**Kick-off: passive processor heatsink for the 1U server**

Our new 1U rack server needs a heatsink for its LGA1366 processor. It has no fan of its own; the chassis fans supply the air. We plan 100,000 a year.

**Heat and air**
- 95 W, with 4.7 litres/s of filtered air entering at up to 35 °C.
- Processor lid no hotter than 75 °C.
- Pressure drop through the heatsink no more than 60 Pa.

**Room**
- 105 x 105 mm on the board.
- 28 mm above the processor lid. The air shroud will be moulded to fit your final outline.
- Mass no more than 300 g, because servers ship with it fitted.

**What it meets**
- Processor lid: 35 mm along the air, 32 mm across, its top 7.7 mm above the board.
- Backplate: four M3 x 0.5 threaded posts on an 80 x 80 mm square, centred on the lid, their tops 4.8 mm above the board.
- Total force on the lid: at least 150 N for the thermal grease, and never above the socket's 266 N.
- The face on the lid must be flat within 0.1 mm.

**Service**
- One technician swaps it from above with a PH2 screwdriver and no torque tool, undoing or tightening one screw at a time.
- Nothing may come loose over the board.
- It is lifted out by hand.

**Making and cost**
- The maker is a sheet-metal and machining shop. It can fund one major new tool.
- Hand work is limited to three minutes a unit.
- Factory cost aim: 9 US dollars.

**Design reasoning**

**What the brief comes down to**

1. **Temperature budget.** The lid may rise 40 K above the inlet air. At 95 W, 4.7 l/s of air warms by about 17 K, so the air in the channels averages 9 K above inlet. That leaves 31 K for fins, base, joints and grease.
2. **Load cases.** The springs must press with 150 to 266 N in total. One corner may be driven home while the others are loose.

**Enough fin surface without choking the fans**

3. **Thin folded plates.** Extruded fins would need to be about 1 mm thick. With the same air gap, 31 of them weigh about 130 g, against 62 g for thin plates, and take the heatsink past 300 g. I use 42 plates of 0.3 mm aluminium 1050, 18 mm high.
4. **Pitch 2.15 mm.** This leaves 41 channels, each 1.85 x 17.4 mm, or 13.2 cm² in all. Air moves at 3.6 m/s, and wall friction costs 12 x 1.9e-5 x 0.094 x 3.6 / 0.00185² = 23 Pa. At 1.4 mm pitch, friction alone is about 69 Pa, which fails.
5. **Fin temperature.** The plates offer about 0.126 m². At roughly 50 W/m²K and 87% fin efficiency, the air film takes 95 / (50 x 0.126 x 0.87) = 17 K. Copper would raise the efficiency to about 92% but add some 145 g.
6. **Closed tops.** Each plate but the flat one that ends the stack has a flange at top and bottom. The lower one is a wide solder foot. The upper one closes the channel, so air cannot escape upward.

**Getting heat out to the end plates**

7. **Two heat pipes in an aluminium base.** About 14 K remains for base, joints and grease. In a plain 5.5 mm aluminium plate, heat spreading from a 19 mm radius to 53 mm costs up to 95 x ln(53/19) / (2π x 200 x 0.0055) = 14 K. Even half of that leaves little margin. The same plate in copper weighs about 430 g by itself. A vapour chamber would spread heat well, but the cost aim favours two standard bent pipes.
8. **Interlocking U shapes.** Both pipes are 6 mm, flattened to 3 mm, with a bend radius of 18 mm, three diameters. Their inner legs cross the processor at x = ±6.5 mm and their outer legs lie at x = ±29.5 mm. Each inner leg ends inside the other pipe's bend. All legs run across the plates, and together the pipes reach every plate.
9. **Copper only over the lid.** A 36 mm square block, 3.8 mm thick, covers the 35 x 32 mm lid. Two openings through the base, each 8.2 x 36 mm, let the pipes meet the block across their full flat width. Solder gaps there are 0.1 mm above and below the pipes.
10. **Base 94 x 93 x 5.5 mm.** The grooves are 3.3 mm deep and leave a 2.2 mm floor. Two corner springs at 53 N, 14.6 mm from the outer groove's inner edge, give 106 x 14.6 / (93 x 2.2² / 6) = 21 MPa, even if that thin floor ran the full width. This is low for 6063-T6.

**Room for four screws**

11. **Short plates at both ends.** Six plates at each end are 67 mm long instead of 94. The 10 mm screw heads clear them by 1.5 mm, and the driver comes straight down.
12. **One step plate.** Flanges point to the front. Where the stack narrows there, a long plate has short flanges. Full flanges would overhang the milled corners by 1.85 mm, with no plate to butt on.

**Clamp force without a torque tool**

13. **Springs and a hard stop.** An M3 screw tightened to 0.5 Nm pulls about 0.5 / (0.2 x 0.003) = 830 N, far over the socket's limit. Here the screw's shoulder lands on the post, and spring length alone sets the force.
14. **Spring.** Wire 1.1 mm, outside diameter 9.3 mm and 2.5 active coils give 81,500 x 1.1⁴ / (8 x 8.2³ x 2.5) = 10.8 N/mm. The free length is 10.7 mm. It is 8.8 mm long when loose (21 N) and 6.3 mm at the stop (48 N).
15. **One screw at a time.** Thread and relief measure 3.0 mm together, so a tip that only just reaches its post needs 3.0 mm of travel. The spring has 3.85 mm before it is solid. The worst force is 53 N.
16. **Captive.** An E-clip under the base holds each screw, with the spring preloaded. A raised rim round the cross recess keeps the driver from slipping onto the board.

**One tool for 4.2 million plates a year**

17. **A progressive die with switched punches** makes all five kinds of plate from 0.3 mm strip. Its last station pushes each plate onto the one before and crimps it.
18. **Locks.** Flanges arrive 12° open, so their eyes pass over the next plate's hooks. The crimp shuts them and sinks the lock rows 0.2 mm, until the eyes lie on the notch sills. Half dimples deepen the flange edges to where the round of the next plate's fold ends and its face turns flat, and hold the pitch.
19. **Plating.** Solder does not readily wet aluminium, so the stack is nickel plated as one block. The base is plated too.

**Making the rest**

- Base: sawn from extruded flat, milled from both sides, drilled, tumbled and plated. Inside corners suit the cutters.
- Contact block: blanked from copper strip. Its face is skimmed after soldering, with 0.2 mm of stock for bow and tilt. The model shows only the finished 3.8 mm, so the strip must be 4.0 mm.
- Springs: coiled, with closed and ground ends.
- Label: cut from polyester film on a steel-rule die.
- Bought: heat pipes, shoulder screws, nylon washers, E-clips.

**Assembly**

1. Lay the block in the fixture, paste it and set the base over it.
2. Paste the grooves and lay in the pipes.
3. Paste the fin seat, set on the plated stack and clamp it.
4. Reflow everything once at about 170 °C, with a low-melting solder that spares the sealed pipes.
5. Skim the contact face.
6. Fit washers, springs and screws; press each screw down and push its clip on from the side.
7. Stick on the label, test, and print the grease.

**Check against the brief**

- Lid at 75 °C or less: to be tested; estimate 68 °C, in which 7 K for base, pipes, joints and grease is a guess, to be worked out before release. The pipes' capacity when flattened must be confirmed with their supplier.
- Pressure drop 60 Pa: to be tested; about 40 Pa expected with entry and exit losses.
- Board area: met, 94 x 93 mm.
- Height over the lid: met, 25.0 mm.
- Mass: met, about 260 g.
- Posts and lid: met. Screws sit on 80 x 80 mm with 0.25 mm of radial float, and the block covers the lid but for 0.03 mm at its square corners.
- Force: met at nominal sizes, 190 N at the stops. Four springs at their worst 53 N would give 212 N. The 150 N limit leaves each spring 10 N for tolerance and relaxation; its drawing must hold the load at 6.3 mm to that.
- Flatness 0.1 mm: to be tested after skimming.
- Service: met but for hand torque. A PH2 driver fits, the screws stay captive and may be turned one at a time, and the base's front and rear edges stand 2.3 mm past the plates for lifting. Whether the screw's thin relief and the post's thread bear a hard twist against the stop isn't shown, and must be calculated.
- One major tool: met, the plate die. The block's blanking tool and the label's steel-rule die are small.
- Three minutes of hand work: to be tested. The stack arrives as one piece.
- Cost: not costed; pieces and work must be priced against the 9 US dollars. Aluminium plates and base, the small copper block and standard pipes serve it.

**Weak spots**

- The outer plates dent under a hard pinch. This stays open: if a lifting trial shows that hands miss the base's edges, these must stand out further.
- The last lock eyes stand 0.5 mm past the end plate.
- Only 0.9 mm of base remains outside each pipe bend.
- Pipe thickness varies by 0.1 mm, which uses up half of the two solder gaps.

design.py (build123d, millimetres) builds the pieces and their assembly, and ends with product, the parts list, where each made piece names the folder of its shop programs. Its other words: bodies: what moves as one, the first standing still; joins: how the copies of a body hold; joints: a tree, each at 0 in the pose drawn; stops: copies that meet at the end of a range; springs: their two ends; order: each copy with the way it comes from, and how far; show: about six seconds of the product at work; set: formed after fitting; prop: only held or worked on; hosted: borne by the machine named in part_of; part_of: the larger machine; carries: the load of its use; yearly: how many are made in a year; spec: the ratings, loads, sizes and flows of such a product; tools: tool points with their payload.

FILE: design.py
"""Passive 1U server CPU heatsink: zipped fins soldered to a base with two heat pipes, on four captive spring screws."""
import math

from build123d import *

SCREW_PITCH = 80

# Fins: the air runs along x, the flanges point to the front
FIN_H, FIN_PITCH = 18, 2.15
FIN_T, FOLD_R = 0.3, 0.3
LONG_FIN, SHORT_FIN = 94, 67
FIN_COUNT, SHORT_COUNT = 42, 6  # plates in all; short ones at each end
FIN_R, FLANGE_R, FLANGE_SETBACK = 1, 1, 1
FOLD = FIN_T + FOLD_R

# Locks: a fin comes on with its flanges open; the crimp bends them shut, and their eyes drop over the next fin's hooks
FLANGE_OPEN = 12  # degrees
LOCK_PITCH, LOCK_R, LOCK_GAP = 54, 0.2, 0.1
EYE_W, EYE_L = 3.3, 1.15
TONGUE_W, TONGUE_L = 1.15, 2  # runs on from the eye, and fills the next fin's slot
HOOK_W, HOOK_L = 1, 0.65  # stands in a notch of the fold; it is folded with the flange
HOOK_PLAY = 0.05
NOTCH_W, NOTCH_L = EYE_W + 2 * LOCK_GAP, EYE_L + LOCK_GAP
SLOT_W, SLOT_L = TONGUE_W + 2 * LOCK_GAP, FIN_PITCH + HOOK_L + HOOK_PLAY
CROP = HOOK_L - FIN_T  # the last fin's eyes are so much shorter; they stand 0.5 past the end fin
TRACK_DEPTH = 0.2  # the crimp sinks each row of locks until the eyes lie on the notches' sills
SILL_H = FIN_H - 2 * (FIN_T + TRACK_DEPTH)
DIMPLE_PITCH, DIMPLE_D, DIMPLE_DEPTH = 46.5, 0.9, 0.3  # half dimples, struck into a flange's edge, butt on the next plate and keep the pitch
STACK_Y = (FIN_COUNT - 1) * FIN_PITCH + FIN_T

# Base
BASE_X, BASE_Y, BASE_T, EDGE_R = 94, 93, 5.5, 0.5
SEAT_DEPTH, SEAT_R, PAD_R = 0.3, 6, 3  # milled corners under the springs
SEAT_X, SEAT_Y = SHORT_FIN / 2, STACK_Y / 2 - SHORT_COUNT * FIN_PITCH
HOLE_D, HOLE_CHAMFER = 5.5, 0.2  # the screws float to find their posts
SOLDER, SOLDER_BED = 0.2, 0.1  # gap beside pipes and block, and between the pipes and the fins or block

# Heat pipes: two interlocking U shapes whose bends peep out under the end fins
BEND_R, BEND_X, BEND_Y = 18, -11.5, -23.5
PIPE_D, PIPE_T, PIPE_W, PIPE_LEG = 6, 3, 7.8, 54
TIP_W, TIP_L = 3, 6  # swaged, sealed ends
PIPE_L = round(2 * PIPE_LEG + math.pi * BEND_R)
GROOVE_W, GROOVE_DEPTH, GROOVE_LEG = PIPE_W + 2 * SOLDER, PIPE_T + SOLDER_BED + SOLDER, PIPE_LEG - TIP_L / 2
GROOVE_R = 2  # the floor follows the pipe's round sides

# Contact block, over the processor's lid
BLOCK, BLOCK_T, BLOCK_R = 36, 3.8, 4
WINDOW, WINDOW_R, WINDOW_DEPTH = BLOCK + 2 * SOLDER, BLOCK_R + SOLDER, BASE_T - PIPE_T - 2 * SOLDER_BED
OPENING_X, OPENING_R = BEND_X + BEND_R, 3.5  # the inner grooves open into the window at their full width

# Spring screws
HEAD_D, HEAD_H, RIM_R, CUP_D, CUP_DEPTH, CUP_DRAFT = 10, 6, 0.35, 8.4, 2.8, 6
CUP_FLOOR = HEAD_H - CUP_DEPTH
CROSS, CROSS_W, CROSS_CORE, CROSS_DRAFT = 5, 1.2, 2, 4  # cross recess ISO 4757 H2
CROSS_FOOT, WING_ANGLE, POINT_ANGLE = 2.3, 26.5, 28  # its wings slope down to a blunt point
NECK_D, NECK_L, NECK_CONE = 6.5, 1.5, 1.5  # centres the spring
SHANK_D, COLLAR_L, TIP_CHAMFER = 5, 1.2, 0.3
THREAD_D, THREAD_PITCH, THREAD_L = 3, 0.5, 2.5  # M3 into the LGA1366 backplate; with its relief, shorter than the spring's stroke
RELIEF_D, RELIEF_L = 2.3, 0.5  # under the thread's core, so that the shoulder seats
SPRING_D, SPRING_WIRE, SPRING_L = 9.3, 1.1, 8.8
SPRING_FREE, SPRING_COILS = 10.7, 2.5  # 21 N loose, 48 N with the screw home, solid after 3.85 of stroke
WASHER_D, WASHER_BORE, WASHER_T = 10, 5.3, 1  # nylon, M5
CLIP_D, CLIP_BORE, CLIP_T, CLIP_MOUTH, CLIP_PLAY = 9, 4, 0.7, 3.3, 0.05  # DIN 6799 4
GRIP = SPRING_L + WASHER_T + BASE_T - SEAT_DEPTH
SHANK_L = GRIP + CLIP_T + COLLAR_L
SCREW_L = SHANK_L + RELIEF_L + THREAD_L

# Blank label on the rear fin
LABEL_X, LABEL_Z, LABEL_T, LABEL_R, LABEL_DROP = 26, 12.5, 0.1, 0.5, 0.8

# The server's LGA1366 processor in its socket
PACKAGE_X, PACKAGE_Y, PACKAGE_H, LID_X, LID_Y, LID_TOP = 45, 42.5, 4.5, 35, 32, 7.7
POST_Z = 4.8  # the top of the backplate's four posts
WATTS, MOST_CLAMP = 95, 266  # the socket's heat, and the newtons that it allows

# Heights over the server's board
BASE_Z = LID_TOP + BLOCK_T - WINDOW_DEPTH
FIN_Z = BASE_Z + BASE_T
WASHER_Z = FIN_Z - SEAT_DEPTH
SPRING_Z = WASHER_Z + WASHER_T
HEAD_Z = SPRING_Z + SPRING_L
TRAVEL = round(HEAD_Z - SHANK_L - POST_Z, 2)  # from the clip's stop until the shoulder lands on its post
CORNERS = [(sx * SCREW_PITCH / 2, sy * SCREW_PITCH / 2) for sx, sy in ((-1, -1), (1, 1), (1, -1), (-1, 1))]  # in tightening order

FRONT = (Align.CENTER, Align.MAX)
ON_FLOOR = (Align.CENTER, Align.CENTER, Align.MIN)


def fin(length, flange, last=False, crimped=True):
    """A plate with two folded flanges, whose eyes lock it to the next. The origin is the middle of its rear face."""
    crop = CROP if last else 0
    with BuildSketch() as plan:
        Rectangle(flange - 2 * FLANGE_SETBACK, FIN_PITCH, align=FRONT)
        fillet(plan.vertices().group_by(Axis.Y)[0], FLANGE_R)
        with GridLocations(LOCK_PITCH, 0, 2, 1):
            Rectangle(EYE_W, FIN_PITCH + EYE_L - crop, align=FRONT)
            if not last:
                Rectangle(TONGUE_W, FIN_PITCH + TONGUE_L, align=FRONT)
            Rectangle(NOTCH_W, NOTCH_L, align=FRONT, mode=Mode.SUBTRACT)
            Rectangle(SLOT_W, SLOT_L - crop, align=FRONT, mode=Mode.SUBTRACT)
        fillet([v for v in plan.vertices() if abs(abs(v.X) - LOCK_PITCH / 2) < EYE_W and v.Y < -FOLD], LOCK_R)
        with GridLocations(LOCK_PITCH, 0, 2, 1):
            Rectangle(HOOK_W, HOOK_L, align=FRONT)
    ramp = math.degrees(math.atan2(TRACK_DEPTH, (NOTCH_W - SLOT_W) / 2))
    with BuildPart() as foot:
        with BuildSketch(Plane.YZ), Locations((-FIN_H / 2, 0)):
            RectangleRounded(FIN_H, FIN_H, FOLD)
            RectangleRounded(FIN_H - 2 * FIN_T, FIN_H - 2 * FIN_T, FOLD_R, mode=Mode.SUBTRACT)
        extrude(amount=flange / 2, both=True)
        if crimped:  # tracks and dimples: what sinks outside stands up inside
            for z, mode in ((FIN_T - FIN_H / 2, Mode.ADD), (-FIN_H / 2, Mode.SUBTRACT)):
                with BuildSketch(Plane.XZ), Locations((0, z)), GridLocations(LOCK_PITCH, 0, 2, 1):
                    Trapezoid(NOTCH_W, TRACK_DEPTH, ramp, align=(Align.CENTER, Align.MIN))
                extrude(amount=FIN_PITCH + TONGUE_L, mode=mode)
                if not last:
                    with Locations((0, -FIN_PITCH, z)), GridLocations(DIMPLE_PITCH, 0, 2, 1):
                        Cone(DIMPLE_D / 2, DIMPLE_D / 2 - DIMPLE_DEPTH, DIMPLE_DEPTH, align=ON_FLOOR, mode=mode)
        extrude(Pos(0, 0, -FIN_H / 2) * plan.sketch, amount=FOLD, dir=(0, 0, 1), mode=Mode.INTERSECT)
    with BuildPart() as part:
        add(foot.part.rotate(Axis((0, -FOLD, FOLD - FIN_H / 2), (1, 0, 0)), 0 if crimped else FLANGE_OPEN))
        mirror(about=Plane.XY)
        with BuildSketch(Plane.XZ):
            RectangleRounded(length, FIN_H - 2 * FOLD, FIN_R)
            Rectangle(flange - 2 * FLANGE_SETBACK, SILL_H)
        extrude(amount=FIN_T)
    return part.part


def make_long_fin():
    return fin(LONG_FIN, LONG_FIN)


def make_short_fin():
    return fin(SHORT_FIN, SHORT_FIN)


def make_step_fin():
    return fin(LONG_FIN, SHORT_FIN)


def make_last_fin():
    return fin(SHORT_FIN, SHORT_FIN, last=True)


def make_end_fin():
    """The short fin with its flanges cropped instead of folded, so that its hooks stay upright."""
    with BuildPart() as part:
        with BuildSketch(Plane.XZ):
            Rectangle(SHORT_FIN - 2 * FLANGE_SETBACK, FIN_H)
            with GridLocations(LOCK_PITCH, 0, 2, 1):
                Rectangle(NOTCH_W, FIN_H, mode=Mode.SUBTRACT)
                Rectangle(NOTCH_W, SILL_H)
                Rectangle(HOOK_W, FIN_H)
            RectangleRounded(SHORT_FIN, FIN_H - 2 * FOLD, FIN_R)
        extrude(amount=FIN_T)
    return part.part


def pipe_path(leg):
    """The middle line of the U, about the centre of its bend."""
    with BuildLine() as path:
        Line((-BEND_R, leg), (-BEND_R, 0))
        CenterArc((0, 0), BEND_R, 180, 180)
        Line((BEND_R, 0), (BEND_R, leg))
    return path.wire()


def make_base():
    with BuildPart() as groove:
        with BuildSketch():
            SlotArc(pipe_path(GROOVE_LEG), GROOVE_W)
        extrude(amount=-GROOVE_DEPTH)
        fillet(groove.edges().group_by(Axis.Z)[0], GROOVE_R)
    with BuildSketch() as pad:
        RectangleRounded(2 * SEAT_X, BASE_Y, PAD_R)
        Rectangle(2 * BASE_X, 2 * SEAT_Y)
        fillet([v for v in pad.vertices() if abs(v.X) < BASE_X / 2 and abs(v.Y) < SEAT_Y + 1], SEAT_R)
    with BuildPart() as part:
        with BuildSketch(Plane.YZ):
            RectangleRounded(BASE_Y, BASE_T, EDGE_R, align=(Align.CENTER, Align.MIN))
        extrude(amount=BASE_X / 2, both=True)
        with BuildSketch(Plane.XY.offset(BASE_T)):
            Rectangle(BASE_X, BASE_Y + 2)
            add(pad.sketch, mode=Mode.SUBTRACT)
        extrude(amount=-SEAT_DEPTH, mode=Mode.SUBTRACT)
        with PolarLocations(0, 2), Locations((BEND_X, BEND_Y, BASE_T)):
            add(groove.part, mode=Mode.SUBTRACT)
        with BuildSketch():
            RectangleRounded(WINDOW, WINDOW, WINDOW_R)
        extrude(amount=WINDOW_DEPTH, mode=Mode.SUBTRACT)
        with BuildSketch(), GridLocations(2 * OPENING_X, 0, 2, 1):
            RectangleRounded(GROOVE_W, WINDOW - 2 * SOLDER, OPENING_R)
        extrude(amount=BASE_T, mode=Mode.SUBTRACT)
        with Locations(*CORNERS):
            Hole(HOLE_D / 2)
        chamfer([e for e in part.edges().filter_by(GeomType.CIRCLE) if e.is_closed], HOLE_CHAMFER)
    return part.part


def make_contact_block():
    with BuildPart() as part:
        with BuildSketch():
            RectangleRounded(BLOCK, BLOCK, BLOCK_R)
        extrude(amount=BLOCK_T)
    return part.part


def make_heat_pipe():
    body = PIPE_LEG - TIP_L
    with BuildPart() as part:
        with BuildSketch(Plane.XZ.offset(-body)):
            with Locations((-BEND_R, 0)):
                SlotOverall(PIPE_W, PIPE_T)
        sweep(path=pipe_path(body))
        for x in (-BEND_R, BEND_R):
            with BuildSketch(Plane.XZ.offset(-body)), Locations((x, 0)):
                SlotOverall(PIPE_W, PIPE_T)
            with BuildSketch(Plane.XZ.offset(-PIPE_LEG)), Locations((x, 0)):
                SlotOverall(TIP_W, PIPE_T / 2)
            loft()
    return part.part


def make_shoulder_screw():
    """The origin is under the head, whose cup keeps the driver from slipping."""
    wing = (CROSS - CROSS_FOOT) / 2 / math.tan(math.radians(WING_ANGLE))
    point = wing + CROSS_FOOT / 2 * math.tan(math.radians(POINT_ANGLE))
    with BuildPart() as recess:
        for size, turn in (((2 * CROSS, CROSS_W), 0), ((2 * CROSS, CROSS_W), 90), ((CROSS_CORE, CROSS_CORE), 45)):
            with BuildSketch():
                Rectangle(*size, rotation=turn)
            extrude(amount=-point, taper=CROSS_DRAFT)
        with BuildSketch(Plane.XZ):
            Polygon((0, 0), (0, -point), (CROSS_FOOT / 2, -wing), (CROSS / 2, 0), align=None)
        revolve(axis=Axis.Z, mode=Mode.INTERSECT)
    with BuildPart() as part:
        with BuildSketch(Plane.XZ) as section:
            Polygon((0, -SCREW_L), (THREAD_D / 2, -SCREW_L), (THREAD_D / 2, THREAD_L - SCREW_L), (RELIEF_D / 2, THREAD_L - SCREW_L),
                    (RELIEF_D / 2, -SHANK_L), (SHANK_D / 2, -SHANK_L), (SHANK_D / 2, -NECK_L - NECK_CONE), (NECK_D / 2, -NECK_L), (NECK_D / 2, 0),
                    (HEAD_D / 2, 0), (HEAD_D / 2, HEAD_H), (CUP_D / 2, HEAD_H),
                    (CUP_D / 2 - CUP_DEPTH * math.tan(math.radians(CUP_DRAFT)), CUP_FLOOR), (0, CUP_FLOOR), align=None)
            fillet([v for v in section.vertices() if v.X > NECK_D / 2 - 0.1 and v.Y > -NECK_L / 2], RIM_R)
            chamfer(section.vertices().group_by(Axis.Y)[0].sort_by(Axis.X)[-1], TIP_CHAMFER)
            with Locations((CLIP_BORE / 2, -GRIP - CLIP_T)):
                Rectangle(SHANK_D, CLIP_T + CLIP_PLAY, align=Align.MIN, mode=Mode.SUBTRACT)
        revolve(axis=Axis.Z)
        with Locations((0, 0, CUP_FLOOR)):
            add(recess.part, mode=Mode.SUBTRACT)
    return part.part


def make_spring():
    with BuildPart() as part:
        Cylinder(SPRING_D / 2, SPRING_L, align=ON_FLOOR)
        Hole(SPRING_D / 2 - SPRING_WIRE)
    return part.part


def make_washer():
    with BuildPart() as part:
        Cylinder(WASHER_D / 2, WASHER_T, align=ON_FLOOR)
        Hole(WASHER_BORE / 2)
    return part.part


def make_clip():
    with BuildPart() as part:
        with BuildSketch():
            Circle(CLIP_D / 2)
            Circle(CLIP_BORE / 2, mode=Mode.SUBTRACT)
            Rectangle(CLIP_D, CLIP_MOUTH, align=(Align.MIN, Align.CENTER), mode=Mode.SUBTRACT)
        extrude(amount=CLIP_T)
    return part.part


def make_label():
    with BuildPart() as part:
        with BuildSketch():
            RectangleRounded(LABEL_X, LABEL_Z, LABEL_R)
        extrude(amount=LABEL_T)
    return part.part


def make_processor():
    with BuildPart() as part:
        Box(PACKAGE_X, PACKAGE_Y, PACKAGE_H, align=ON_FLOOR)
        Box(LID_X, LID_Y, LID_TOP, align=ON_FLOOR)
    return part.part


def fin_place(k):
    """Plate k of the stack, counted from the rear."""
    return Location((0, STACK_Y / 2 - k * FIN_PITCH, FIN_Z + FIN_H / 2))


STEP = FIN_COUNT - SHORT_COUNT - 1
LONG_PLACES = range(SHORT_COUNT, STEP)
SHORT_PLACES = [*range(SHORT_COUNT), *range(STEP + 1, FIN_COUNT - 2)]

if __name__ == "__main__":
    long_fin, short_fin, pipe = make_long_fin(), make_short_fin(), make_heat_pipe()
    screw, spring, washer, clip = make_shoulder_screw(), make_spring(), make_washer(), make_clip()
    assembly = Compound(children=[
        Location((0, 0, BASE_Z)) * make_base(),  # Base-1
        Location((0, 0, LID_TOP)) * make_contact_block(),  # Contact block-1
        *[Rot(0, 0, a) * Location((BEND_X, BEND_Y, FIN_Z - SOLDER_BED - PIPE_T / 2)) * pipe for a in (0, 180)],  # Heat pipe
        *[fin_place(k) * short_fin for k in SHORT_PLACES],  # Short fin
        *[fin_place(k) * long_fin for k in LONG_PLACES],  # Long fin
        fin_place(STEP) * make_step_fin(),  # Step fin-1
        fin_place(FIN_COUNT - 2) * make_last_fin(),  # Last fin-1
        fin_place(FIN_COUNT - 1) * make_end_fin(),  # End fin-1
        *[Location((x, y, WASHER_Z)) * washer for x, y in CORNERS],  # Washer
        *[Location((x, y, SPRING_Z)) * spring for x, y in CORNERS],  # Spring
        *[Location((x, y, HEAD_Z)) * screw for x, y in CORNERS],  # Shoulder screw
        *[Location((x, y, BASE_Z - CLIP_T), (0, 0, 180 * (x > 0))) * clip for x, y in CORNERS],  # E-clip
        Location((0, STACK_Y / 2, FIN_Z + FIN_H - LABEL_DROP - LABEL_Z / 2), (-90, 0, 0)) * make_label(),  # Label-1
        Location((0, 0, 0)) * make_processor(),  # Processor-1
    ])

SHORTS = [f"Short fin-{n + 1}" for n in range(len(SHORT_PLACES))]
LONGS = [f"Long fin-{n + 1}" for n in range(len(LONG_PLACES))]
FINS = [*SHORTS[:SHORT_COUNT], *LONGS, "Step fin-1", *SHORTS[SHORT_COUNT:], "Last fin-1", "End fin-1"]
PIPES = ["Heat pipe-1", "Heat pipe-2"]
POSTS = list(enumerate(CORNERS, 1))
SCREWS = [f"Shoulder screw-{n}" for n, _ in POSTS]
TIGHTENED = 360 * TRAVEL / THREAD_PITCH
FIN_METAL = {"material": "aluminium 1050-H14", "finish": "nickel"}

product = {
    "name": "1U server CPU heatsink",
    "yearly": 100000,
    "part_of": "1U rack server",
    "pieces": {
        "Base": {"folder": "base", "material": "aluminium 6063-T6", "finish": "nickel"},
        "Contact block": {"folder": "contact_block", "material": "copper", "finish": "copper"},
        "Long fin": {"folder": "long_fin", "set": True, **FIN_METAL},
        "Short fin": {"folder": "short_fin", "set": True, **FIN_METAL},
        "Step fin": {"folder": "step_fin", "set": True, **FIN_METAL},
        "Last fin": {"folder": "last_fin", "set": True, **FIN_METAL},
        "End fin": {"folder": "end_fin", **FIN_METAL},
        "Spring": {"folder": "spring", "material": "spring steel", "finish": "nickel"},
        "Label": {"folder": "label", "material": "PET", "finish": "white plastic"},
        "Heat pipe": {"bought": f"heat pipe {PIPE_D} x {PIPE_L}, sintered wick, U-bent, flattened to {PIPE_T}", "material": "copper", "finish": "copper", "grams": 15},
        "Shoulder screw": {"bought": f"heat sink shoulder screw M{THREAD_D}, shank {SHANK_D} x {SHANK_L:.1f} with clip groove, cup head PH2, class 10.9",
                           "hosted": True, "material": "bolt steel 23MnB4", "finish": "nickel", "grams": 5,
                           "threads": [{"male": True, "d": THREAD_D, "pitch": THREAD_PITCH, "from": [0, 0, THREAD_L - SCREW_L], "to": [0, 0, -SCREW_L]}]},
        "Washer": {"bought": "NYLON M5", "finish": "grey plastic"},
        "E-clip": {"bought": "DIN6799 4"},
        "Processor": {"bought": f"LGA1366 processor {WATTS} W in its socket", "prop": True, "material": "copper", "finish": "nickel", "grams": 45},
    },
    "bodies": {"sink": ["Base-1"], **{f"screw {n}": [f"Shoulder screw-{n}", f"E-clip-{n}"] for n, _ in POSTS}},
    "joins": [
        ["Contact block-1", "Base-1", "solder"],
        *[[pipe, seat, "solder"] for pipe in PIPES for seat in ("Base-1", "Contact block-1")],
        *[[name, "Base-1", "solder"] for name in FINS],
        # Each fin is joined to the pipe whose bend is nearer; most are soldered to both
        *[[name, PIPES[k < FIN_COUNT / 2], "solder"] for k, name in enumerate(FINS[:-1])],
        *[[a, b, "crimp"] for a, b in zip(FINS, FINS[1:])],
        ["Label-1", FINS[0], "glue"],
        ["Contact block-1", "Processor-1", "rests"],  # on a film of thermal grease, and pressed on once the screws are home
    ],
    # A screw's female thread and its far stop are a post of the server's backplate. With the block on the lid, the loose screw's
    # tip lies 0.5 deep in the post's mouth; five turns bring its shoulder down onto the post
    "joints": [{"name": f"screw {n}", "type": "screw", "on": "sink", "moves": f"screw {n}", "at": [x, y, HEAD_Z], "axis": [0, 0, -1],
                "pitch": THREAD_PITCH, "range": [0, TIGHTENED]} for n, (x, y) in POSTS],
    "stops": [{"joint": f"screw {n}", "at": 0, "between": [f"E-clip-{n}", "Base-1"]} for n, _ in POSTS],
    "springs": [{"copy": f"Spring-{n}", "from": ["sink", [x, y, SPRING_Z]], "to": [f"screw {n}", [x, y, HEAD_Z]]} for n, (x, y) in POSTS],
    "order": [
        {"put": ["Contact block-1"]},
        {"put": ["Base-1"], "from": [0, 0, 1], "travel": 10},
        {"put": PIPES, "from": [0, 0, 1], "travel": 10},
        # The die's last station zips each fin onto the one before; the stack leaves the press, and is plated, as one block
        {"group": "stack", "steps": [{"put": FINS[-1:]}, *[{"put": [name], "from": [0, 1, 0], "travel": 3} for name in reversed(FINS[:-1])]]},
        {"put": ["@stack"], "from": [0, 0, 1], "travel": 10},  # then all is soldered in one pass, and the contact face is skimmed
        *[{"put": [f"{piece}-{n}" for n, _ in POSTS], "from": [0, 0, 1], "travel": 35} for piece in ("Washer", "Spring", "Shoulder screw")],
        *[{"put": [f"E-clip-{n}"], "from": [math.copysign(1, x), 0, 0], "travel": 15} for n, (x, y) in POSTS],
        {"put": ["Label-1"], "from": [0, 1, 0], "travel": 10},
        {"put": ["Processor-1"], "from": [0, 0, -1], "travel": 10},  # in service the sink comes down onto it
    ],
    "show": [*[{"move": {f"screw {n}": TIGHTENED}, "seconds": 1.2} for n, _ in POSTS], {"move": {f"screw {n}": 0 for n, _ in POSTS}, "seconds": 1.2}],
    "carries": [{"on": [f"Washer-{n}" for n, _ in POSTS], "newtons": MOST_CLAMP}],
    "spec": {
        "size": [BASE_X, BASE_Y, None], "grams": 260, "watts": WATTS,
        "mates": [["Base-1", f"holes {SCREW_PITCH}"], ["Shoulder screw-1", f"M{THREAD_D}"]],
        "swap": {"pull": [0, 0, 1], "grip": "Base-1", "tools": True, "undo": SCREWS},  # by its front and rear edges, which stand out past the fins
        "air": {"in": [-1, 0, 0], "watts": WATTS, "rise": 17, "m_s": 3},
    },
}
